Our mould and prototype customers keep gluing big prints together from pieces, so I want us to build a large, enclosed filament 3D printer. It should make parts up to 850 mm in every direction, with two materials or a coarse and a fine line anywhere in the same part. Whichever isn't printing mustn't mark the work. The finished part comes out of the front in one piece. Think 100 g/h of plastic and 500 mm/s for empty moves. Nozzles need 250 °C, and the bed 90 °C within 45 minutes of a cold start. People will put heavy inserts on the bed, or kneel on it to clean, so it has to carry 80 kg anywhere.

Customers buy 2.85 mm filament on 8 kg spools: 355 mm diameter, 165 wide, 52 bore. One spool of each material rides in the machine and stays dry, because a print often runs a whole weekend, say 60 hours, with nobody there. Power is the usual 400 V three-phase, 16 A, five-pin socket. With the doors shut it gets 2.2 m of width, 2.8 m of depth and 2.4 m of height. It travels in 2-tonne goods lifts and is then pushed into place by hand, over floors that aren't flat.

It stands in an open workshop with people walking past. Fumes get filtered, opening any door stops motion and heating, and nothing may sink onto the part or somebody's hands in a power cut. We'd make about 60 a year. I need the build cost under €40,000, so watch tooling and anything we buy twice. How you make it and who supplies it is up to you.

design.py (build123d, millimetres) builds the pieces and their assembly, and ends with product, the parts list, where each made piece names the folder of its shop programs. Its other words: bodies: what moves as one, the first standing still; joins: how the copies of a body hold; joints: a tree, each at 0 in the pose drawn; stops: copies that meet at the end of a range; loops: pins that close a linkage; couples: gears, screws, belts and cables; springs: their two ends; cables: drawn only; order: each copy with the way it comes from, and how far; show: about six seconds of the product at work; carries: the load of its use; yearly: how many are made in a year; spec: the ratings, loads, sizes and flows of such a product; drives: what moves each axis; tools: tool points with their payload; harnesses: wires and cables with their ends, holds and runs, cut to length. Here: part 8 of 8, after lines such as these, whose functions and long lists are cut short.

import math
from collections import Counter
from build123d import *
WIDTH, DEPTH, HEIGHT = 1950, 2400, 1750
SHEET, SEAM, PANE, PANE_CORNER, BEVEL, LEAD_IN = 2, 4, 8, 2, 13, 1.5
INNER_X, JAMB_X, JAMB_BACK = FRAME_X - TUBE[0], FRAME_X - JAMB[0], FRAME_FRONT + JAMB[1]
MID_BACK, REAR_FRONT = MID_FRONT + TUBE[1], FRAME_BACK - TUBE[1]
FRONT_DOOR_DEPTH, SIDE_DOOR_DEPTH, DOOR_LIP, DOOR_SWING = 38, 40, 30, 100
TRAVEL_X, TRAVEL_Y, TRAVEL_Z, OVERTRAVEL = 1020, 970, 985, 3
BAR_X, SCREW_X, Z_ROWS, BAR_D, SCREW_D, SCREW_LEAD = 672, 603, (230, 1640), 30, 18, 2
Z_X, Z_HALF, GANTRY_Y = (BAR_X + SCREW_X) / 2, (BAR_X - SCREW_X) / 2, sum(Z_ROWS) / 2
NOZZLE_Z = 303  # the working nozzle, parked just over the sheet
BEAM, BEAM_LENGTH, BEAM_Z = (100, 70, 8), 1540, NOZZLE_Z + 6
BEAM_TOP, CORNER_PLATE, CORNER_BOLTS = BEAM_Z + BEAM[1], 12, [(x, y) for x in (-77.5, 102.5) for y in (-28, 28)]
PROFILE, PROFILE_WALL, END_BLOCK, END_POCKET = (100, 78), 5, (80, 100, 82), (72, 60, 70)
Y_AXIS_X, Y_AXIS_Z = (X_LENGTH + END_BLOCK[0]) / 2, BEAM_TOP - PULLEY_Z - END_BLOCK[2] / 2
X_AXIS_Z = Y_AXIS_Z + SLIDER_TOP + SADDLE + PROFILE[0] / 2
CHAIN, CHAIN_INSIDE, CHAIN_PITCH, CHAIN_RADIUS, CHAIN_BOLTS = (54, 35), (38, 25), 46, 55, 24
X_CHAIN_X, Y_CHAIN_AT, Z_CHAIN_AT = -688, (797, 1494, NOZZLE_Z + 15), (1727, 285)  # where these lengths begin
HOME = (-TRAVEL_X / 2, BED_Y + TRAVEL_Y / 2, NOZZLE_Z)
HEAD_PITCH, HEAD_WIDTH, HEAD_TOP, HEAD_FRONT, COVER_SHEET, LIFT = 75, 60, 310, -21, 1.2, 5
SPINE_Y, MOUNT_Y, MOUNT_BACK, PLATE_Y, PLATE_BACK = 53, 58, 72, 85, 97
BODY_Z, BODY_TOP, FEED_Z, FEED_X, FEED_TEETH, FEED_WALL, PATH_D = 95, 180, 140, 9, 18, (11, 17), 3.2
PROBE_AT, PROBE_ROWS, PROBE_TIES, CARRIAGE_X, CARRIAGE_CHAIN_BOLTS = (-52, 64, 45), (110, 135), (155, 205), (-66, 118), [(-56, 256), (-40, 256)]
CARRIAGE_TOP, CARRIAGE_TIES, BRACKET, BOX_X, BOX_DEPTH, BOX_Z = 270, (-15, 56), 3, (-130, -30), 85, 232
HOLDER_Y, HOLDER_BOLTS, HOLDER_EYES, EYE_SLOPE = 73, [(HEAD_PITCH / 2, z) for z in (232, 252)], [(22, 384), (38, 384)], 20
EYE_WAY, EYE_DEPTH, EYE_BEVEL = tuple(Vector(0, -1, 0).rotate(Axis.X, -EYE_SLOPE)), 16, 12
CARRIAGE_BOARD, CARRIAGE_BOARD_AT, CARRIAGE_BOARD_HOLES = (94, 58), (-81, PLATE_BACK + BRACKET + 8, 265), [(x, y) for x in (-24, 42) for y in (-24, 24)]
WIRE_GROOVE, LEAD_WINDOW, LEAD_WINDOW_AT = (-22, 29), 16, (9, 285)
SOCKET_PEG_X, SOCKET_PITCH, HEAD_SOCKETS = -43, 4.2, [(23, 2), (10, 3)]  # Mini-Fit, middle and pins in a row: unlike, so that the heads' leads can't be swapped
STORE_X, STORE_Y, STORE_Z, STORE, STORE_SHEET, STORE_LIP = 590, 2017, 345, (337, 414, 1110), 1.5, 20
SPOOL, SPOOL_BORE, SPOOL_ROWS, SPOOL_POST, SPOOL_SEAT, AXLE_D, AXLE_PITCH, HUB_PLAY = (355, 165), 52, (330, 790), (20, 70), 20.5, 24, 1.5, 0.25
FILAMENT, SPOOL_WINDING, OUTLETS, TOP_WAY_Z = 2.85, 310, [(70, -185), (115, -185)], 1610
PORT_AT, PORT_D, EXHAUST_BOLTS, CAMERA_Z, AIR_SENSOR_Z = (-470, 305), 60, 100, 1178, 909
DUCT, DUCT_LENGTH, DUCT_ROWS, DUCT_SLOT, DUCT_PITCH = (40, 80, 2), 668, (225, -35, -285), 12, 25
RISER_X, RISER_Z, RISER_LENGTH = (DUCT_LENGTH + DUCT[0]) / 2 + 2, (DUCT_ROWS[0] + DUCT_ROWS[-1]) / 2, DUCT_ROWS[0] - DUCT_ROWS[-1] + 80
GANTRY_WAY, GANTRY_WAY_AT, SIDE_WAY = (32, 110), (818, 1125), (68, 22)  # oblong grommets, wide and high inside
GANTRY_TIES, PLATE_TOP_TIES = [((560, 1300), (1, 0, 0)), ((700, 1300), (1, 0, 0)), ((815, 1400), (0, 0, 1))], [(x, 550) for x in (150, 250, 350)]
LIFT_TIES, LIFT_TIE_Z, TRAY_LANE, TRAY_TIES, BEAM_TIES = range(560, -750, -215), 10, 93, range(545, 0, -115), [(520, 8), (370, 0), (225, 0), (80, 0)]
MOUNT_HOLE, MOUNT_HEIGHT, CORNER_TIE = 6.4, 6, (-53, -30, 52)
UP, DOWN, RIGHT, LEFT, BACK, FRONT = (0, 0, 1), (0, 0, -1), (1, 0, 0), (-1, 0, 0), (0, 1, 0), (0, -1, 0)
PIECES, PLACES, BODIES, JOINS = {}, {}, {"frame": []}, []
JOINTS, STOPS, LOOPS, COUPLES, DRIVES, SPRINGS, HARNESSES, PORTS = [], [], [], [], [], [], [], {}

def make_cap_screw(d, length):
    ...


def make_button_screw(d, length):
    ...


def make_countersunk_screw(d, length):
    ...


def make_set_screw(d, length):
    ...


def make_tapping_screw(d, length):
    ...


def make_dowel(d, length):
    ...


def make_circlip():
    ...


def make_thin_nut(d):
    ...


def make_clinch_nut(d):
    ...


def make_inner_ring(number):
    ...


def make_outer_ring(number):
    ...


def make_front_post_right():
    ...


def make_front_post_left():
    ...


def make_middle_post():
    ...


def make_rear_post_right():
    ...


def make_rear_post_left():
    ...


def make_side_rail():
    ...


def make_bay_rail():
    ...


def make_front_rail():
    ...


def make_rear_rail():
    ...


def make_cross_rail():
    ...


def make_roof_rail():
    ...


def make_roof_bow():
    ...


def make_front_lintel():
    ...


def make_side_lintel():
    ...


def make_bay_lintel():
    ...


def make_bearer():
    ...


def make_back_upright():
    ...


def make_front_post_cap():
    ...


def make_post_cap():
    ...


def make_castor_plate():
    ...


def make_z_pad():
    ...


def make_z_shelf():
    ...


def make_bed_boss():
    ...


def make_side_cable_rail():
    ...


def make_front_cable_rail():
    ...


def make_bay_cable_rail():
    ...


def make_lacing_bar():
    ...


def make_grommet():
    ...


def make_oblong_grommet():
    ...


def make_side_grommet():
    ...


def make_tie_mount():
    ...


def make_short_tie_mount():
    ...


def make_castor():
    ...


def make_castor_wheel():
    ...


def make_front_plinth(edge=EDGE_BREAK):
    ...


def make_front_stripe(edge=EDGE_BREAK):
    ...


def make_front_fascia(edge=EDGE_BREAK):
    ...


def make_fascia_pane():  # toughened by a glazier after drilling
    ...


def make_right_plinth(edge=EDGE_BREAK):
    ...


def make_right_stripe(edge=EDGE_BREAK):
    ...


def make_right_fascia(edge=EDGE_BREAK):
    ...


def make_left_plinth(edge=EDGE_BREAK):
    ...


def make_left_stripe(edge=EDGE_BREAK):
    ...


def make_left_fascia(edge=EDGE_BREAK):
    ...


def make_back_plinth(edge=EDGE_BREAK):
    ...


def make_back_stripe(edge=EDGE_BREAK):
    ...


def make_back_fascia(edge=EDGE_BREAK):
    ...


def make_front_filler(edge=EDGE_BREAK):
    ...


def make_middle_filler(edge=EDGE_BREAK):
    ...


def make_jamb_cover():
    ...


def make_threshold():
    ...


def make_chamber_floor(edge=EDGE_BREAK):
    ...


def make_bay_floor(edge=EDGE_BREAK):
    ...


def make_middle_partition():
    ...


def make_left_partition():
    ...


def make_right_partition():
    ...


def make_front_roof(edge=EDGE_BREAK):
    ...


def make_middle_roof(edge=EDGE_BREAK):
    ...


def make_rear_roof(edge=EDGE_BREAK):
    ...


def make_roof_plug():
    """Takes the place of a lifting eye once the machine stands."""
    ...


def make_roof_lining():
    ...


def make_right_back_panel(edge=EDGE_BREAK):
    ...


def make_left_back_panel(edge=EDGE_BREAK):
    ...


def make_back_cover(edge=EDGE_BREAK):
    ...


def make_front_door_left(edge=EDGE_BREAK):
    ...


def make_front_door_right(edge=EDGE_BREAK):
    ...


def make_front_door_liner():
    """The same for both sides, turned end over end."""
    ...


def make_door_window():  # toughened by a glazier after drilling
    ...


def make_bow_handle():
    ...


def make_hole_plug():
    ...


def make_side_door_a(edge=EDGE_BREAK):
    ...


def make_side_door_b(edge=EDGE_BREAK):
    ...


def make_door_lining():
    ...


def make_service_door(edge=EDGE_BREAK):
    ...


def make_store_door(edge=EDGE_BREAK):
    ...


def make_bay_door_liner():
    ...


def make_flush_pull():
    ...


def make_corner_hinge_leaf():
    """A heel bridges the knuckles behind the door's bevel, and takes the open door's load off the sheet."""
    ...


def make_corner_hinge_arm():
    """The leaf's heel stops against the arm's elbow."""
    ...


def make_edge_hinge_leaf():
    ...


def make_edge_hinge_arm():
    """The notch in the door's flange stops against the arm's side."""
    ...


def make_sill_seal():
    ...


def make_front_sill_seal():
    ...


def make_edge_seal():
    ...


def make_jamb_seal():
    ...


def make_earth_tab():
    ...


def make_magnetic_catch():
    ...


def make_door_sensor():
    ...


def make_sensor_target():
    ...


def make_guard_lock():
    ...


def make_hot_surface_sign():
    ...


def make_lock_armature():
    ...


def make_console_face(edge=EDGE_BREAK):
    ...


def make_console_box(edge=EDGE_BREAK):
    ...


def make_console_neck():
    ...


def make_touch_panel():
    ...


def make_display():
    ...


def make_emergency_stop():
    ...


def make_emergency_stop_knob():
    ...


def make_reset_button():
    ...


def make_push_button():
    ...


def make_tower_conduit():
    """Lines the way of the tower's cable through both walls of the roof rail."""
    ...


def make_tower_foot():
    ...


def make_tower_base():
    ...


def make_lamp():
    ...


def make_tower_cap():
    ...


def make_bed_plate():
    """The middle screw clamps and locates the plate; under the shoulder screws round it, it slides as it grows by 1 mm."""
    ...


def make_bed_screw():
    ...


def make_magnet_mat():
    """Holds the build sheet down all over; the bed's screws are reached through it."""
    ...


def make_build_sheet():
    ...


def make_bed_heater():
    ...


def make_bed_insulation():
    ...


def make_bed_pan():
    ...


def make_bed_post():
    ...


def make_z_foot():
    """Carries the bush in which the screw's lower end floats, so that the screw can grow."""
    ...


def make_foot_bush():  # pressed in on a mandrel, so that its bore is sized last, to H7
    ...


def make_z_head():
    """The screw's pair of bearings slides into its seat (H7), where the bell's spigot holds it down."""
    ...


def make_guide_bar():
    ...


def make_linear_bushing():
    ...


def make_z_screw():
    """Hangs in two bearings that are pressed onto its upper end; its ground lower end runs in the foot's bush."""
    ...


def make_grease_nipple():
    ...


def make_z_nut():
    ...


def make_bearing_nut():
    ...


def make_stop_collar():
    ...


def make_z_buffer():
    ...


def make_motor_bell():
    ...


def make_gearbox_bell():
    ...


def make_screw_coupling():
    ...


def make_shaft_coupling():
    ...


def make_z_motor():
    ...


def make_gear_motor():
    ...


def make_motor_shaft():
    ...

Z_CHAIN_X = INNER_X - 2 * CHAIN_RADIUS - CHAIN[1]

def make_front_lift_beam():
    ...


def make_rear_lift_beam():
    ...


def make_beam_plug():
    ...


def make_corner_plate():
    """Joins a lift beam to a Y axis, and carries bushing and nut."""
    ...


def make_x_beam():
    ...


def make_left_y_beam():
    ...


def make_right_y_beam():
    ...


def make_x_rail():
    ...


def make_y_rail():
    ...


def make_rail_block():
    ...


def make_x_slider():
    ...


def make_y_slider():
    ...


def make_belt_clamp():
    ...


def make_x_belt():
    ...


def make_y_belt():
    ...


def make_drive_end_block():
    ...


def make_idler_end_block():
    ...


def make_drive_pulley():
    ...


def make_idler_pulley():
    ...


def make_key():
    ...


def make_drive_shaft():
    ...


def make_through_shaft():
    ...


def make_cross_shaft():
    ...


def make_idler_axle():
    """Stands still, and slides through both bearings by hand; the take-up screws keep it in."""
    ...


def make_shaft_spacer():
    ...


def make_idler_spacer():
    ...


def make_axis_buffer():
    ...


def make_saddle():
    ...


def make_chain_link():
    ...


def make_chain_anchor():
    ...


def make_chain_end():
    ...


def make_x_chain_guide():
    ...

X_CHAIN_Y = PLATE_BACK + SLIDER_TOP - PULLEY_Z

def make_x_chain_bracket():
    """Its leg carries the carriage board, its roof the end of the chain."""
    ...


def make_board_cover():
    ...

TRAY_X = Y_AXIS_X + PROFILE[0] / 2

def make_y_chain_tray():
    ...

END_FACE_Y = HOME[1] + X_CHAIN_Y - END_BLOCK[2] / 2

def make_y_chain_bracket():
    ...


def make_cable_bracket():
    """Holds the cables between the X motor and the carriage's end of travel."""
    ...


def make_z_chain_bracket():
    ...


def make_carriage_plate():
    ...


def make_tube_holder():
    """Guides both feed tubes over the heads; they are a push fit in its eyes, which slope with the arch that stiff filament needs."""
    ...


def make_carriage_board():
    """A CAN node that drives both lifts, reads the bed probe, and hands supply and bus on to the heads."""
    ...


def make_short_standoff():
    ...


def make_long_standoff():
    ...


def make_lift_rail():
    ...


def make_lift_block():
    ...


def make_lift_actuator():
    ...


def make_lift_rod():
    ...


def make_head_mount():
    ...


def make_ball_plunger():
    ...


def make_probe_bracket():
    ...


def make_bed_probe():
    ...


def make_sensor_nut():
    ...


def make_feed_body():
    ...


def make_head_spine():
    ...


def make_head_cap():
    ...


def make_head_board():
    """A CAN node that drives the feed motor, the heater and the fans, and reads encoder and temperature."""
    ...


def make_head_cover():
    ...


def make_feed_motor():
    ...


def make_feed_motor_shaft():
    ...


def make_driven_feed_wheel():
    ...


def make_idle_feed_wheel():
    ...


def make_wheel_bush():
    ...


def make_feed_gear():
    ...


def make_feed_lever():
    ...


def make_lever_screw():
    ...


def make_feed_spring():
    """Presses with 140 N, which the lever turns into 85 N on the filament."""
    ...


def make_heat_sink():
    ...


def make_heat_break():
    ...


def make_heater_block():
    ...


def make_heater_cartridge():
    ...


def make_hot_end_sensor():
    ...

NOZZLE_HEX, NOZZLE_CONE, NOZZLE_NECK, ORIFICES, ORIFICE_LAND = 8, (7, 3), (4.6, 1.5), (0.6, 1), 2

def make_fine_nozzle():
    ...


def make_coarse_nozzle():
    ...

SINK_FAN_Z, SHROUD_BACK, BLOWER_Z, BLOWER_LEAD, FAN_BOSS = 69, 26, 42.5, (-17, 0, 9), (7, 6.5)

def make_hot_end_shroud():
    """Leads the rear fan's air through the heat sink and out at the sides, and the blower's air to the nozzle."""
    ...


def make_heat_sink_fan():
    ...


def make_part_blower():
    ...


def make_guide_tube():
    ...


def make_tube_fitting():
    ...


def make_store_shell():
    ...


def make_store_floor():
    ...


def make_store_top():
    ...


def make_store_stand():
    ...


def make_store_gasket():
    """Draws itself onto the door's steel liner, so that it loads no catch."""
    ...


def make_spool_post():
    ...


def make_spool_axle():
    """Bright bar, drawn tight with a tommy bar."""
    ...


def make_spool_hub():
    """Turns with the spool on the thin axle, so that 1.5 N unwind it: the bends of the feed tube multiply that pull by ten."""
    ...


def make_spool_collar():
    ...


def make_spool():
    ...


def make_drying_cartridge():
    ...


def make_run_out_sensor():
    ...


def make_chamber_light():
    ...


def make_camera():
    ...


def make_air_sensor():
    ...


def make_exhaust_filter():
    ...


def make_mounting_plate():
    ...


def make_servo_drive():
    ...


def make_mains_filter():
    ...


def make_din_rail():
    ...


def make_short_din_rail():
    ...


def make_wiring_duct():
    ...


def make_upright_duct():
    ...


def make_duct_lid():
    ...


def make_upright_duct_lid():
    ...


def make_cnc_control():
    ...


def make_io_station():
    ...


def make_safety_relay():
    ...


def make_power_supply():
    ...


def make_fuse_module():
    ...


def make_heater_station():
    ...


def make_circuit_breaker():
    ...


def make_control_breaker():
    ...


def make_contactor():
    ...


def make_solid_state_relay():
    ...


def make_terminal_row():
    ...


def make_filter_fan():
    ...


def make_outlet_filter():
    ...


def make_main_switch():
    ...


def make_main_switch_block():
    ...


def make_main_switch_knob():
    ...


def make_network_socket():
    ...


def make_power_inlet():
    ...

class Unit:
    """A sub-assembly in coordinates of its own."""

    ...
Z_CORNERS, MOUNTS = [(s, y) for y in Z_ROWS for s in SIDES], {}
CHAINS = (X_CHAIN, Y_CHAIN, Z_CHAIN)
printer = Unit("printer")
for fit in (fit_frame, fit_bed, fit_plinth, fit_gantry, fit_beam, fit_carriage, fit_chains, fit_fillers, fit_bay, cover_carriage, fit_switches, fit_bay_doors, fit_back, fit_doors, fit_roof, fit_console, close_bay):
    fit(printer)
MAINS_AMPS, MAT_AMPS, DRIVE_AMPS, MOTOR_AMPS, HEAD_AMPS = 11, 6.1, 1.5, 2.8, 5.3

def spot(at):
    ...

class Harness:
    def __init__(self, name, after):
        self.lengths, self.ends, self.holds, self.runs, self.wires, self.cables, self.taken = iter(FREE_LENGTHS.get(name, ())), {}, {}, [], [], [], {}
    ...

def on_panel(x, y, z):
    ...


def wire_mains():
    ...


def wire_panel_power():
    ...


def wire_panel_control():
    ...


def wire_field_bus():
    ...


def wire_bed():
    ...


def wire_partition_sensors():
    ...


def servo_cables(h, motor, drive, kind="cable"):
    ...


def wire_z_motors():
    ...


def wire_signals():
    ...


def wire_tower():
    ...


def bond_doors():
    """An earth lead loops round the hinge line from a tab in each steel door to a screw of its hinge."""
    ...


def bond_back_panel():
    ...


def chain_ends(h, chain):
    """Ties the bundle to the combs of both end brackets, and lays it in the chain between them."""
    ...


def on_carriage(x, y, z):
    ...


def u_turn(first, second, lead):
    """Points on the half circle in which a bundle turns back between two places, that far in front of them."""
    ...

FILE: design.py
def wire_gantry():
    """Two feed tubes, the heads' supplies and their bus go through all three chains; the motors' cables leave on the way."""
    h, wall = Harness("Gantry", "@filament store"), MID_BACK + SHEET
    for k in (1, 2):
        servo_cables(h, 4 + k, 4 + k, "chain cable")
        h.cable("2x1.5 chain cable", f"F1 head {k}", "A6 J1", [f"+24V{k}", "GND"], HEAD_AMPS, ["brown", "blue"])
        h.patch(f"B{8 + k} tube", f"H{k} tube", "white PTFE hose 6x4", 6)
    h.cable("3x0.25 screened twisted-pair chain cable", "A4 can", "A6 J2", ["CANH", "CANL", "GND"])
    (z_in, z_out), (y_in, y_out), (x_in, x_out) = (chain_ends(h, chain) for chain in CHAINS[::-1])
    plate = [h.hold(on_panel(x, 7, z), RIGHT, "Mounting plate-1") for x, z in PLATE_TOP_TIES]
    *level, drop = [h.hold((x, wall + (10 if along[0] else 5.5), z), along, "Right partition-1") for (x, z), along in GANTRY_TIES]
    (x, z), duct = GANTRY_WAY_AT, h.hold(on_panel(225, 66, DUCT_ROWS[0]), RIGHT)
    meet = h.hold((x - 5, wall + 14, z + 85), DOWN)
    for end in ("T5 motor", "T5 encoder", "T6 motor", "T6 encoder"):
        h.run(end, plate[0])
    pair = h.hold(on_panel(-55, 66, DUCT_ROWS[0] + 5), RIGHT)
    for k in (1, 2):
        h.run(f"F1 head {k}", pair)
    h.run(pair, duct, **{"in": "Wiring duct-1"})
    h.run("A4 can", duct)
    h.run(duct, on_panel(RISER_X - 35, 66, DUCT_ROWS[0]), on_panel(RISER_X + 5, 62, DUCT_ROWS[0] + 42), on_panel(RISER_X + 75, 20, DUCT_ROWS[0] + 140), level[0])
    h.run(*plate, *level, meet, (x, wall - 1, z), z_in, cover="ties")
    for k in (1, 2):
        h.run(f"B{8 + k} tube", (h.ahead(f"B{8 + k} tube", 150 - 25 * k) + Vector(x, wall + 8, STORE_Z + STORE[2] + 90)) / 2, drop)
    h.run(drop, meet)

    back, z = Z_ROWS[1] + BEAM[0] / 2 + MOUNT_HEIGHT + 5, BEAM_Z + BEAM[1] / 2 + LIFT_TIE_Z
    along_beam = [h.hold((x, back, z), RIGHT, mount) for x, mount in zip(LIFT_TIES, MOUNTS["lift beam"])]
    corner = h.hold((-BEAM_LENGTH / 2 - 22, Z_ROWS[1] - 80, BEAM_TOP + 10), BACK)
    h.run(z_out, (Z_CHAIN_X - 30, back + 12, BEAM_TOP + 45), *along_beam, corner)
    tray = [h.hold((TRAY_X + TRAY_LANE, GANTRY_Y + y, Y_CHAIN_AT[2] + 10.5), BACK, "Y chain tray-1") for y in TRAY_TIES]
    x, y, z = h.holds[y_in]["at"]
    h.run(z_out, (BEAM_LENGTH / 2, back - 15, BEAM_TOP + 62), (INNER_X - 10, Z_ROWS[1] - 55, BEAM_TOP - 10), *tray,
          *u_turn((x + 2 * CHAIN_RADIUS, y, z), (x, y, z), 40), y_in, cover="ties")

    top = X_AXIS_Z + PROFILE[0] / 2 + MOUNT_HEIGHT + 9
    bracket = h.hold(Vector(Y_AXIS_X, END_FACE_Y, X_AXIS_Z + 10.5) + Vector(CORNER_TIE), BACK, "Cable bracket-1")
    on_beam = [h.hold((x, HOME[1] + X_CHAIN_Y + v, top), RIGHT, mount) for (x, v), mount in zip(BEAM_TIES, MOUNTS["X beam"])]
    h.run(y_out, *u_turn(h.holds[y_out]["at"], h.holds[bracket]["at"], 10), bracket, *on_beam, x_in, cover="ties")
    for socket in ("power", "encoder"):
        h.run(corner, f"M5 {socket}")
        h.run(bracket, f"M6 {socket}")

    for plug_end in ("A6 J1", "A6 J2"):
        h.run(x_out, on_carriage(0, X_CHAIN_Y - 12, 290), plug_end)
    for k, (x, z) in enumerate(HOLDER_EYES, 1):
        h.run(x_out, h.hold(on_carriage(x, (HOLDER_Y + PLATE_Y) / 2, z), EYE_WAY, by="Tube holder-1"), f"H{k} tube")


def lead(h, unit, plug_end, nets, size, amps=0.01, colours=("red", "black", "white", "blue", "green", "yellow")):
    """The wires that a unit comes with; the first two carry its power."""
    for k, (net, colour) in enumerate(zip(nets, colours), 1):
        h.wire(net, f"{size} {colour}", amps if k < 3 else 0.01, f"{unit} lead.{k}", f"{plug_end}.{k}")


def wire_carriage():
    h, y = Harness("Lifts", "Lift actuator-2"), (PLATE_Y + PLATE_BACK) / 2
    near, far = [h.hold(on_carriage(x, y, CARRIAGE_TOP + 2), RIGHT, "Carriage plate-1") for x in CARRIAGE_TIES]
    inside = h.hold(on_carriage(BOX_X[1] - 25, PLATE_BACK + 45, CARRIAGE_BOARD_AT[2]), LEFT)
    for k in (1, 2):
        lead(h, f"M2{k}", f"A6 J{4 + k}", [f"LIFT{k}A", f"LIFT{k}B", "+3V3", "GND", f"HEIGHT{k}"], "AWG26", 0.2)
        h.end(f"A6 J{4 + k}")["keyed"] = "labels"
        h.run(inside, f"A6 J{4 + k}")
    h.run("M22 lead", far, near, on_carriage(BOX_X[1] + 18, PLATE_BACK + 25, CARRIAGE_TOP), inside)
    h.run("M21 lead", on_carriage(3, y - 6, CARRIAGE_TOP + 12), near)

    h = Harness("Probe", "Lift actuator-2")
    h.cable("3x0.14 cable", "B13 lead", "A6 J7", ["+24V1", "GND", "PROBE"], colours=("brown", "blue", "black"))
    edge = [h.hold(on_carriage(CARRIAGE_X[0] - 2, y, z), UP, "Carriage plate-1") for z in PROBE_TIES]
    h.run("B13 lead", *edge, on_carriage(BOX_X[0] + 10, y - 3, BOX_Z + 22), on_carriage(BOX_X[0] - 12, PLATE_BACK + 25, CARRIAGE_BOARD_AT[2]), "A6 J7")


def wire_heads():
    for k, side in enumerate(("Left", "Right"), 1):
        u, board = Unit(side, PLACES["Feed body"][k - 1]), f"A1{k}"
        h = Harness(f"{side} hot end", f"Head board-{k}")
        lead(h, f"E1{k}", f"{board} J2", ["+24V", "HEATER"], "0.5 mm2 PTFE", 3.3)
        lead(h, f"B2{k}", f"{board} J3", ["TEMP", "GND"], "AWG26 PTFE", colours=("white", "white"))
        groove = lambda y: [u.point((WIRE_GROOVE[0] - 4, y, z)) for z in (BODY_Z, FEED_Z - 15)]
        low, high = h.hold(u.point((WIRE_GROOVE[0], 8, SINK_FAN_Z)), UP), h.hold(u.point((WIRE_GROOVE[0], 34, BODY_TOP)), UP)
        h.run(low, *groove(15), high, cover="white sleeve")
        for unit, socket in ((f"E1{k}", "J2"), (f"B2{k}", "J3")):
            h.run(f"{unit} lead", low)
            h.run(high, u.point((WIRE_GROOVE[0], 36, BODY_TOP + 28)), f"{board} {socket}")

        for name, unit, socket, nets, y in (("sink fan", f"M3{k}", "J4", ["+24V", "GND", "TACHO"], 26), ("blower", f"M4{k}", "J5", ["+24V", "BLOWER"], 20)):
            h = Harness(f"{side} {name}", f"Head board-{k}")
            lead(h, unit, f"{board} {socket}", nets, "AWG26 PTFE", 0.15)
            h.run(f"{unit} lead", *groove(y), f"{board} {socket}", cover="twisted")

        h = Harness(f"{side} feed motor", f"Head board-{k}")
        lead(h, f"M1{k}", f"{board} J6", ["FEEDA", "FEEDB", "+3V3", "GND", "ENCA", "ENCB"], "AWG24", 1.7)
        h.run(f"M1{k} lead", f"{board} J6")

        h, (_, row) = Harness(f"{side} head lead", f"Head board-{k}"), HEAD_SOCKETS[k - 1]
        for pin, (net, size, amps, far_pin) in enumerate(((f"+24V>+24V{k}", "AWG18 flex red", HEAD_AMPS, 1), ("GND", "AWG18 flex black", HEAD_AMPS, 2),
                                                          ("CANH", "AWG24 flex yellow", 0.05, row + 1), ("CANL", "AWG24 flex green", 0.05, row + 2)), 1):
            h.wire(net, size, amps, f"{board} J1.{pin}", f"A6 J{2 + k}.{far_pin}")
        h.end(f"A6 J{2 + k}").update(out=list(RIGHT), after=f"@{side.lower()} head")
        h.run(f"{board} J1", u.point((LEAD_WINDOW_AT[0], MOUNT_Y, LEAD_WINDOW_AT[1])), f"A6 J{2 + k}", cover="braid")


for lay in (wire_mains, wire_panel_power, wire_panel_control, wire_field_bus, wire_bed, wire_partition_sensors, wire_z_motors, wire_signals, wire_tower, bond_doors,
            bond_back_panel, wire_gantry, wire_carriage, wire_heads):
    lay()


def filaments():
    """Each runs from its spool to the run-out sensor, on inside the feed tube, and through its head to the nozzle."""
    store, winding = Vector(STORE_X, STORE_Y, STORE_Z), (SPOOL_WINDING + FILAMENT) / 2
    for side, (x, y), z, head in zip(("left", "right"), OUTLETS, SPOOL_ROWS, PLACES["Feed body"]):
        for body, way, ends in (("frame", UP, [store + (x, -winding, z), store + (x, y, STORE[2] + 40)]),
                                (f"{side} head", DOWN, [head.position + (0, 0, height) for height in (HEAD_TOP, NOZZLE_CONE[1])])):
            yield {"d": FILAMENT, "finish": "#303236 plastic", "through": [[body, spot(at), list(way)] for at in ends]}


def at_work(*moves, tick=0.08):
    now = {joint["name"]: 0 for joint in JOINTS}
    for seconds, goals in moves:
        start, count = dict(now), round(seconds / tick)
        for k in range(1, count + 1):
            pose = {joint: round(start[joint] + (goal - start[joint]) * k / count, 2) for joint, goal in goals.items()}
            for chain in CHAINS:
                pose |= chain.pose(pose[chain.axis]) if chain.axis in goals else {}
            yield {"move": {joint: value for joint, value in pose.items() if value != now[joint]}, "seconds": tick, "steady": True}
            now |= pose


def copies(name, piece):
    return [place * piece for place in PLACES[name]]


if __name__ == "__main__":
    assembly = Compound(children=[
        *copies("Front post left", make_front_post_left()),  # Front post left
        *copies("Middle post", make_middle_post()),  # Middle post
        *copies("Rear post left", make_rear_post_left()),  # Rear post left
        *copies("Front post right", make_front_post_right()),  # Front post right
        *copies("Rear post right", make_rear_post_right()),  # Rear post right
        *copies("Side rail", make_side_rail()),  # Side rail
        *copies("Side lintel", make_side_lintel()),  # Side lintel
        *copies("Bay rail", make_bay_rail()),  # Bay rail
        *copies("Bay lintel", make_bay_lintel()),  # Bay lintel
        *copies("Front post cap", make_front_post_cap()),  # Front post cap
        *copies("Post cap", make_post_cap()),  # Post cap
        *copies("Front rail", make_front_rail()),  # Front rail
        *copies("Front lintel", make_front_lintel()),  # Front lintel
        *copies("Cross rail", make_cross_rail()),  # Cross rail
        *copies("Front cable rail", make_front_cable_rail()),  # Front cable rail
        *copies("Side cable rail", make_side_cable_rail()),  # Side cable rail
        *copies("Roof rail", make_roof_rail()),  # Roof rail
        *copies("Roof bow", make_roof_bow()),  # Roof bow
        *copies("Rear rail", make_rear_rail()),  # Rear rail
        *copies("Back upright", make_back_upright()),  # Back upright
        *copies("Lacing bar", make_lacing_bar()),  # Lacing bar
        *copies("Earth tab", make_earth_tab()),  # Earth tab
        *copies("Bearer", make_bearer()),  # Bearer
        *copies("Z pad", make_z_pad()),  # Z pad
        *copies("Z shelf", make_z_shelf()),  # Z shelf
        *copies("Bed boss", make_bed_boss()),  # Bed boss
        *copies("Castor plate", make_castor_plate()),  # Castor plate
        *copies("Castor", make_castor()),  # Castor
        *copies("Castor wheel", make_castor_wheel()),  # Castor wheel
        *copies("Cap screw M10x20", make_cap_screw(10, 20)),  # Cap screw M10x20
        *copies("Chamber floor", make_chamber_floor()),  # Chamber floor
        *copies("Button screw M6x10", make_button_screw(6, 10)),  # Button screw M6x10
        *copies("Bay floor", make_bay_floor()),  # Bay floor
        *copies("Thin nut M16", make_thin_nut(16)),  # Thin nut M16
        *copies("Bed post", make_bed_post()),  # Bed post
        *copies("Bed pan", make_bed_pan()),  # Bed pan
        *copies("Grommet", make_grommet()),  # Grommet
        *copies("Bed insulation", make_bed_insulation()),  # Bed insulation
        *copies("Bed plate", make_bed_plate()),  # Bed plate
        *copies("Magnet mat", make_magnet_mat()),  # Magnet mat
        *copies("Bed heater", make_bed_heater()),  # Bed heater
        *copies("Button screw M5x10", make_button_screw(5, 10)),  # Button screw M5x10
        *copies("Cap screw M8x25", make_cap_screw(8, 25)),  # Cap screw M8x25
        *copies("Bed screw", make_bed_screw()),  # Bed screw
        *copies("Build sheet", make_build_sheet()),  # Build sheet
        *copies("Back plinth", make_back_plinth()),  # Back plinth
        *copies("Right plinth", make_right_plinth()),  # Right plinth
        *copies("Left plinth", make_left_plinth()),  # Left plinth
        *copies("Front plinth", make_front_plinth()),  # Front plinth
        *copies("Back stripe", make_back_stripe()),  # Back stripe
        *copies("Right stripe", make_right_stripe()),  # Right stripe
        *copies("Sill seal", make_sill_seal()),  # Sill seal
        *copies("Left stripe", make_left_stripe()),  # Left stripe
        *copies("Front stripe", make_front_stripe()),  # Front stripe
        *copies("Front sill seal", make_front_sill_seal()),  # Front sill seal
        *copies("Threshold", make_threshold()),  # Threshold
        *copies("Button screw M6x12", make_button_screw(6, 12)),  # Button screw M6x12
        *copies("Z foot", make_z_foot()),  # Z foot
        *copies("Foot bush", make_foot_bush()),  # Foot bush
        *copies("Inner ring 6201", make_inner_ring(6201)),  # Inner ring 6201
        *copies("Outer ring 6201", make_outer_ring(6201)),  # Outer ring 6201
        *copies("Cap screw M8x50", make_cap_screw(8, 50)),  # Cap screw M8x50
        *copies("Left Y beam", make_left_y_beam()),  # Left Y beam
        *copies("Y rail", make_y_rail()),  # Y rail
        *copies("Cap screw M4x16", make_cap_screw(4, 16)),  # Cap screw M4x16
        *copies("Rail block", make_rail_block()),  # Rail block
        *copies("Y slider", make_y_slider()),  # Y slider
        *copies("Dowel 5x20", make_dowel(5, 20)),  # Dowel 5x20
        *copies("Cap screw M4x12", make_cap_screw(4, 12)),  # Cap screw M4x12
        *copies("Drive end block", make_drive_end_block()),  # Drive end block
        *copies("Drive pulley", make_drive_pulley()),  # Drive pulley
        *copies("Through shaft", make_through_shaft()),  # Through shaft
        *copies("Key", make_key()),  # Key
        *copies("Shaft spacer", make_shaft_spacer()),  # Shaft spacer
        *copies("Inner ring 6002", make_inner_ring(6002)),  # Inner ring 6002
        *copies("Outer ring 6002", make_outer_ring(6002)),  # Outer ring 6002
        *copies("Circlip", make_circlip()),  # Circlip
        *copies("Axis buffer", make_axis_buffer()),  # Axis buffer
        *copies("Idler end block", make_idler_end_block()),  # Idler end block
        *copies("Idler pulley", make_idler_pulley()),  # Idler pulley
        *copies("Idler spacer", make_idler_spacer()),  # Idler spacer
        *copies("Idler axle", make_idler_axle()),  # Idler axle
        *copies("Cap screw M6x40, thread lock", make_cap_screw(6, 40)),  # Cap screw M6x40, thread lock
        *copies("Cap screw M5x50", make_cap_screw(5, 50)),  # Cap screw M5x50
        *copies("Y belt", make_y_belt()),  # Y belt
        *copies("Belt clamp", make_belt_clamp()),  # Belt clamp
        *copies("Cap screw M5x16", make_cap_screw(5, 16)),  # Cap screw M5x16
        *copies("Gearbox bell", make_gearbox_bell()),  # Gearbox bell
        *copies("Shaft coupling", make_shaft_coupling()),  # Shaft coupling
        *copies("Gear motor", make_gear_motor()),  # Gear motor
        *copies("Gear motor shaft", make_motor_shaft()),  # Gear motor shaft
        *copies("Cross shaft", make_cross_shaft()),  # Cross shaft
        *copies("Right Y beam", make_right_y_beam()),  # Right Y beam
        *copies("Drive shaft", make_drive_shaft()),  # Drive shaft
        *copies("Front lift beam", make_front_lift_beam()),  # Front lift beam
        *copies("Beam plug", make_beam_plug()),  # Beam plug
        *copies("Rear lift beam", make_rear_lift_beam()),  # Rear lift beam
        *copies("Tie mount", make_tie_mount()),  # Tie mount
        *copies("Corner plate", make_corner_plate()),  # Corner plate
        *copies("Cap screw M6x20", make_cap_screw(6, 20)),  # Cap screw M6x20
        *copies("Linear bushing", make_linear_bushing()),  # Linear bushing
        *copies("Cap screw M6x14, thread lock", make_cap_screw(6, 14)),  # Cap screw M6x14, thread lock
        *copies("Z nut", make_z_nut()),  # Z nut
        *copies("Grease nipple", make_grease_nipple()),  # Grease nipple
        *copies("Cap screw M5x20", make_cap_screw(5, 20)),  # Cap screw M5x20
        *copies("Z head", make_z_head()),  # Z head
        *copies("Cap screw M8x55", make_cap_screw(8, 55)),  # Cap screw M8x55
        *copies("Stop collar", make_stop_collar()),  # Stop collar
        *copies("Z buffer", make_z_buffer()),  # Z buffer
        *copies("Guide bar", make_guide_bar()),  # Guide bar
        *copies("Set screw M8x16, thread lock", make_set_screw(8, 16)),  # Set screw M8x16, thread lock
        *copies("Z screw", make_z_screw()),  # Z screw
        *copies("Bearing nut", make_bearing_nut()),  # Bearing nut
        *copies("Motor bell", make_motor_bell()),  # Motor bell
        *copies("Screw coupling", make_screw_coupling()),  # Screw coupling
        *copies("Z motor", make_z_motor()),  # Z motor
        *copies("Z motor shaft", make_motor_shaft()),  # Z motor shaft
        *copies("Cap screw M5x80", make_cap_screw(5, 80)),  # Cap screw M5x80
        *copies("Saddle", make_saddle()),  # Saddle
        *copies("X beam", make_x_beam()),  # X beam
        *copies("X rail", make_x_rail()),  # X rail
        *copies("X slider", make_x_slider()),  # X slider
        *copies("X belt", make_x_belt()),  # X belt
        *copies("Cap screw M6x25", make_cap_screw(6, 25)),  # Cap screw M6x25
        *copies("Short tie mount", make_short_tie_mount()),  # Short tie mount
        *copies("X chain guide", make_x_chain_guide()),  # X chain guide
        *copies("Button screw M5x10, thread lock", make_button_screw(5, 10)),  # Button screw M5x10, thread lock
        *copies("Y chain bracket", make_y_chain_bracket()),  # Y chain bracket
        *copies("Cable bracket", make_cable_bracket()),  # Cable bracket
        *copies("Button screw M6x12, thread lock", make_button_screw(6, 12)),  # Button screw M6x12, thread lock
        *copies("Carriage plate", make_carriage_plate()),  # Carriage plate
        *copies("X chain bracket", make_x_chain_bracket()),  # X chain bracket
        *copies("Short standoff", make_short_standoff()),  # Short standoff
        *copies("Carriage board", make_carriage_board()),  # Carriage board
        *copies("Button screw M3x6, thread lock", make_button_screw(3, 6)),  # Button screw M3x6, thread lock
        *copies("Tube holder", make_tube_holder()),  # Tube holder
        *copies("Probe bracket", make_probe_bracket()),  # Probe bracket
        *copies("Bed probe", make_bed_probe()),  # Bed probe
        *copies("Sensor nut", make_sensor_nut()),  # Sensor nut
        *copies("Button screw M5x12, thread lock", make_button_screw(5, 12)),  # Button screw M5x12, thread lock
        *copies("Lift rail", make_lift_rail()),  # Lift rail
        *copies("Cap screw M3x10", make_cap_screw(3, 10)),  # Cap screw M3x10
        *copies("Lift block", make_lift_block()),  # Lift block

        *copies("Head mount", make_head_mount()),  # Head mount
        *copies("Cap screw M3x8, thread lock", make_cap_screw(3, 8)),  # Cap screw M3x8, thread lock
        *copies("Dowel 5x12", make_dowel(5, 12)),  # Dowel 5x12
        *copies("Ball plunger", make_ball_plunger()),  # Ball plunger
        *copies("Lift actuator", make_lift_actuator()),  # Lift actuator
        *copies("Lift rod", make_lift_rod()),  # Lift rod
        *copies("Feed body", make_feed_body()),  # Feed body
        *copies("Feed motor", make_feed_motor()),  # Feed motor
        *copies("Feed motor shaft", make_feed_motor_shaft()),  # Feed motor shaft
        *copies("Cap screw M3x35", make_cap_screw(3, 35)),  # Cap screw M3x35
        *copies("Driven feed wheel", make_driven_feed_wheel()),  # Driven feed wheel
        *copies("Feed gear", make_feed_gear()),  # Feed gear
        *copies("Idle feed wheel", make_idle_feed_wheel()),  # Idle feed wheel
        *copies("Wheel bush", make_wheel_bush()),  # Wheel bush
        *copies("Set screw M3x4, thread lock", make_set_screw(3, 4)),  # Set screw M3x4, thread lock
        *copies("Feed spring", make_feed_spring()),  # Feed spring
        *copies("Feed lever", make_feed_lever()),  # Feed lever
        *copies("Dowel 5x24", make_dowel(5, 24)),  # Dowel 5x24
        *copies("Lever screw", make_lever_screw()),  # Lever screw
        *copies("Heater block", make_heater_block()),  # Heater block
        *copies("Heater cartridge", make_heater_cartridge()),  # Heater cartridge
        *copies("Hot end sensor", make_hot_end_sensor()),  # Hot end sensor
        *copies("Set screw M3x4", make_set_screw(3, 4)),  # Set screw M3x4
        *copies("Heat break", make_heat_break()),  # Heat break
        *copies("Coarse nozzle", make_coarse_nozzle()),  # Coarse nozzle
        *copies("Heat sink", make_heat_sink()),  # Heat sink
        *copies("Set screw M4x8, thread lock", make_set_screw(4, 8)),  # Set screw M4x8, thread lock
        *copies("Hot end shroud", make_hot_end_shroud()),  # Hot end shroud
        *copies("Heat sink fan", make_heat_sink_fan()),  # Heat sink fan
        *copies("Tapping screw 2.9x16", make_tapping_screw(2.9, 16)),  # Tapping screw 2.9x16
        *copies("Part blower", make_part_blower()),  # Part blower
        *copies("Head spine", make_head_spine()),  # Head spine
        *copies("Head cap", make_head_cap()),  # Head cap
        *copies("Countersunk screw M4x12", make_countersunk_screw(4, 12)),  # Countersunk screw M4x12
        *copies("Long standoff", make_long_standoff()),  # Long standoff
        *copies("Head board", make_head_board()),  # Head board
        *copies("Guide tube", make_guide_tube()),  # Guide tube
        *copies("Tube fitting", make_tube_fitting()),  # Tube fitting
        *copies("Head cover", make_head_cover()),  # Head cover
        *copies("Fine nozzle", make_fine_nozzle()),  # Fine nozzle
        *copies("Y chain tray", make_y_chain_tray()),  # Y chain tray
        *copies("Clinch nut M6", make_clinch_nut(6)),  # Clinch nut M6
        *copies("Z chain bracket", make_z_chain_bracket()),  # Z chain bracket
        *copies("Chain anchor", make_chain_anchor()),  # Chain anchor
        *copies("Button screw M6x10, thread lock", make_button_screw(6, 10)),  # Button screw M6x10, thread lock
        *copies("Chain end", make_chain_end()),  # Chain end
        *copies("Chain link", make_chain_link()),  # Chain link
        *copies("Middle filler", make_middle_filler()),  # Middle filler
        *copies("Middle partition", make_middle_partition()),  # Middle partition
        *copies("Left partition", make_left_partition()),  # Left partition
        *copies("Side grommet", make_side_grommet()),  # Side grommet
        *copies("Right partition", make_right_partition()),  # Right partition
        *copies("Oblong grommet", make_oblong_grommet()),  # Oblong grommet
        *copies("Camera", make_camera()),  # Camera
        *copies("Button screw M4x8", make_button_screw(4, 8)),  # Button screw M4x8
        *copies("Air sensor", make_air_sensor()),  # Air sensor
        *copies("Exhaust filter", make_exhaust_filter()),  # Exhaust filter
        *copies("Chamber light", make_chamber_light()),  # Chamber light
        *copies("Mounting plate", make_mounting_plate()),  # Mounting plate
        *copies("Servo drive", make_servo_drive()),  # Servo drive
        *copies("Mains filter", make_mains_filter()),  # Mains filter
        *copies("Short DIN rail", make_short_din_rail()),  # Short DIN rail
        *copies("DIN rail", make_din_rail()),  # DIN rail
        *copies("Wiring duct", make_wiring_duct()),  # Wiring duct
        *copies("Upright duct", make_upright_duct()),  # Upright duct
        *copies("Button screw M5x8", make_button_screw(5, 8)),  # Button screw M5x8
        *copies("CNC control", make_cnc_control()),  # CNC control
        *copies("IO station", make_io_station()),  # IO station
        *copies("Safety relay", make_safety_relay()),  # Safety relay
        *copies("Power supply", make_power_supply()),  # Power supply
        *copies("Fuse module", make_fuse_module()),  # Fuse module
        *copies("Heater station", make_heater_station()),  # Heater station
        *copies("Contactor", make_contactor()),  # Contactor
        *copies("Control breaker", make_control_breaker()),  # Control breaker
        *copies("Circuit breaker", make_circuit_breaker()),  # Circuit breaker
        *copies("Solid-state relay", make_solid_state_relay()),  # Solid-state relay
        *copies("Terminal row", make_terminal_row()),  # Terminal row
        *copies("Store stand", make_store_stand()),  # Store stand
        *copies("Store floor", make_store_floor()),  # Store floor
        *copies("Store shell", make_store_shell()),  # Store shell
        *copies("Spool post", make_spool_post()),  # Spool post
        *copies("Store top", make_store_top()),  # Store top
        *copies("Store gasket", make_store_gasket()),  # Store gasket
        *copies("Run-out sensor", make_run_out_sensor()),  # Run-out sensor
        *copies("Drying cartridge", make_drying_cartridge()),  # Drying cartridge
        *copies("Spool axle", make_spool_axle()),  # Spool axle
        *copies("Spool hub", make_spool_hub()),  # Spool hub
        *copies("Spool", make_spool()),  # Spool
        *copies("Spool collar", make_spool_collar()),  # Spool collar
        *copies("Bay cable rail", make_bay_cable_rail()),  # Bay cable rail
        *copies("Board cover", make_board_cover()),  # Board cover
        *copies("Clinch nut M4", make_clinch_nut(4)),  # Clinch nut M4
        *copies("Button screw M4x8, thread lock", make_button_screw(4, 8)),  # Button screw M4x8, thread lock
        *copies("Magnetic catch", make_magnetic_catch()),  # Magnetic catch
        *copies("Button screw M4x10", make_button_screw(4, 10)),  # Button screw M4x10
        *copies("Door sensor", make_door_sensor()),  # Door sensor
        *copies("Guard lock", make_guard_lock()),  # Guard lock
        *copies("Corner hinge arm", make_corner_hinge_arm()),  # Corner hinge arm
        *copies("Button screw M8x12", make_button_screw(8, 12)),  # Button screw M8x12
        *copies("Service door", make_service_door()),  # Service door
        *copies("Corner hinge leaf", make_corner_hinge_leaf()),  # Corner hinge leaf
        *copies("Bay door liner", make_bay_door_liner()),  # Bay door liner
        *copies("Flush pull", make_flush_pull()),  # Flush pull
        *copies("Sensor target", make_sensor_target()),  # Sensor target
        *copies("Dowel 6x120", make_dowel(6, 120)),  # Dowel 6x120
        *copies("Store door", make_store_door()),  # Store door
        *copies("Right back panel", make_right_back_panel()),  # Right back panel
        *copies("Left back panel", make_left_back_panel()),  # Left back panel
        *copies("Filter fan", make_filter_fan()),  # Filter fan
        *copies("Outlet filter", make_outlet_filter()),  # Outlet filter
        *copies("Network socket", make_network_socket()),  # Network socket
        *copies("Main switch", make_main_switch()),  # Main switch
        *copies("Main switch knob", make_main_switch_knob()),  # Main switch knob
        *copies("Main switch block", make_main_switch_block()),  # Main switch block
        *copies("Power inlet", make_power_inlet()),  # Power inlet
        *copies("Jamb cover", make_jamb_cover()),  # Jamb cover
        *copies("Jamb seal", make_jamb_seal()),  # Jamb seal
        *copies("Front door left", make_front_door_left()),  # Front door left
        *copies("Front door liner", make_front_door_liner()),  # Front door liner
        *copies("Door window", make_door_window()),  # Door window
        *copies("Hot surface sign", make_hot_surface_sign()),  # Hot surface sign
        *copies("Bow handle", make_bow_handle()),  # Bow handle
        *copies("Button screw M8x20", make_button_screw(8, 20)),  # Button screw M8x20
        *copies("Hole plug", make_hole_plug()),  # Hole plug
        *copies("Edge seal", make_edge_seal()),  # Edge seal
        *copies("Front filler", make_front_filler()),  # Front filler
        *copies("Front door right", make_front_door_right()),  # Front door right
        *copies("Lock armature", make_lock_armature()),  # Lock armature
        *copies("Edge hinge arm", make_edge_hinge_arm()),  # Edge hinge arm
        *copies("Button screw M6x16", make_button_screw(6, 16)),  # Button screw M6x16
        *copies("Side door B", make_side_door_b()),  # Side door B
        *copies("Edge hinge leaf", make_edge_hinge_leaf()),  # Edge hinge leaf
        *copies("Door lining", make_door_lining()),  # Door lining
        *copies("Dowel 6x60", make_dowel(6, 60)),  # Dowel 6x60
        *copies("Side door A", make_side_door_a()),  # Side door A
        *copies("Front roof", make_front_roof()),  # Front roof
        *copies("Roof lining", make_roof_lining()),  # Roof lining
        *copies("Middle roof", make_middle_roof()),  # Middle roof
        *copies("Rear roof", make_rear_roof()),  # Rear roof
        *copies("Back fascia", make_back_fascia()),  # Back fascia
        *copies("Right fascia", make_right_fascia()),  # Right fascia
        *copies("Left fascia", make_left_fascia()),  # Left fascia
        *copies("Front fascia", make_front_fascia()),  # Front fascia
        *copies("Roof plug", make_roof_plug()),  # Roof plug
        *copies("Fascia pane", make_fascia_pane()),  # Fascia pane
        *copies("Console neck", make_console_neck()),  # Console neck
        *copies("Console box", make_console_box()),  # Console box
        *copies("Console face", make_console_face()),  # Console face
        *copies("Touch panel", make_touch_panel()),  # Touch panel
        *copies("Display", make_display()),  # Display
        *copies("Emergency stop", make_emergency_stop()),  # Emergency stop
        *copies("Emergency stop knob", make_emergency_stop_knob()),  # Emergency stop knob
        *copies("Reset button", make_reset_button()),  # Reset button
        *copies("Push button", make_push_button()),  # Push button
        *copies("Tower conduit", make_tower_conduit()),  # Tower conduit
        *copies("Tower foot", make_tower_foot()),  # Tower foot
        *copies("Tower base", make_tower_base()),  # Tower base
        *copies("Green lamp", make_lamp()),  # Green lamp
        *copies("Amber lamp", make_lamp()),  # Amber lamp
        *copies("Red lamp", make_lamp()),  # Red lamp
        *copies("Tower cap", make_tower_cap()),  # Tower cap
        *copies("Duct lid", make_duct_lid()),  # Duct lid
        *copies("Upright duct lid", make_upright_duct_lid()),  # Upright duct lid
        *copies("Back cover", make_back_cover()),  # Back cover
    ])


product = {
    "name": "large-format FFF 3D printer",
    "yearly": 60,
    "pieces": PIECES, "bodies": BODIES, "joins": JOINS, "joints": JOINTS, "stops": STOPS, "loops": LOOPS, "couples": COUPLES, "springs": SPRINGS, "drives": DRIVES,
    "tools": [{"on": "Coarse nozzle-1", "at": list(HOME), "payload_kg": 0}, {"on": "Fine nozzle-1", "at": [HOME[0] + HEAD_PITCH, HOME[1], NOZZLE_Z + LIFT], "payload_kg": 0}],
    "carries": [{"on": ["Build sheet-1"], "newtons": 1000}],
    # Mains, 400 V 16 A three-phase: inlet X0, main switch Q0, filter Z1, terminals X1. Behind the contactors K1 and K2 in series, breaker Q1 feeds the servo drives T1 to T6
    # (230 V, 400 W each: four Z, Y, X), and Q2 the solid-state relays V1 to V3 of the bed mats (230 V, 6.1 A each). Ahead of them, Q3 feeds the 24 V 20 A supply G1.
    # 24 V, through the electronic fuses F1: control A1 (camera, network, field bus); module A2 (console, lights, tower, fans, run-out sensors, buttons); safety controller A3
    # (stop button, seven door sensors and the guard lock in two channels; it cuts the contactors, the drives' torque and the heads' supply); heater controller A4 (bed and air sensors,
    # CAN to the carriage); and 5.3 A for each head. The carriage board A6 drives the lifts and reads the probe; each head's board drives its feed, 80 W cartridge and fans.
    # Earth: frame, mounting plate, bed plate, motors, the back panel that carries inlet and main switch, and each steel door.
    "harnesses": HARNESSES,
    "cables": list(filaments()),
    "order": printer.steps,
    "show": [{"move": {"left front door": DOOR_SWING, "right front door": DOOR_SWING, "right side door 1": DOOR_SWING, "right side door 2": DOOR_SWING, "store door": DOOR_SWING}, "seconds": 1},
             *at_work((1.3, {"x axis": 200, "y axis": -780}),
                      (1.1, {"x axis": 840, "left feed": 180, "spool 1": -9}),
                      (0.9, {"y axis": -240, "left feed": 360, "spool 1": -18}),
                      (0.3, {"left lift": LIFT, "right lift": -LIFT}),
                      (1.1, {"x axis": 200, "z axis": 400, "right feed": 180, "spool 2": -9}),
                      (1, {"x axis": 500, "y axis": -700, "z axis": 850, "right feed": 360, "spool 2": -18}))],
    "spec": {"size": [WIDTH, 2500, 2105], "grams": 1550000,
             "volts": 400, "watts": 6100, "hot": {"Heater cartridge-1": 280, "Heater cartridge-2": 280, **{f"Bed heater-{k}": 100 for k in (1, 2, 3)}},
             "flows": [{"of": "air", "bar": 0.003, "in": [PORT_AT[0], MID_BACK - 10, PORT_AT[1]], "out": [PORT_AT[0], MID_BACK + 90, PORT_AT[1] + 245], "bore": 50},  # the chamber's exhaust
                       {"of": "air", "bar": 0.001, "in": spot(on_carriage(0, HEAD_FRONT - 5, 19)), "out": spot(on_carriage(0, HEAD_FRONT + 4, 8)), "bore": 3}],  # blower to nozzle
             "mates": [["Motor bell-1", "servo 60 input"], ["Y rail-1", "rail 15"], ["Left Y beam-1", "rail bed 15"], ["Y slider-1", "square block 15 table"],
                       ["Console face-1", "22 hole"], ["Probe bracket-1", "sensor bracket M12"]],
             "work": [{"drive": "x axis", "by": "motor", "out": "x axis", "travel": TRAVEL_X, "newtons": 80, "rated": 410},
                      {"drive": "y axis", "by": "motor", "out": "y axis", "travel": TRAVEL_Y, "newtons": 220, "rated": 410},
                      {"drive": "z axis", "by": "motor", "out": "z axis", "travel": TRAVEL_Z, "newtons": 100, "rated": 2700}]},
}
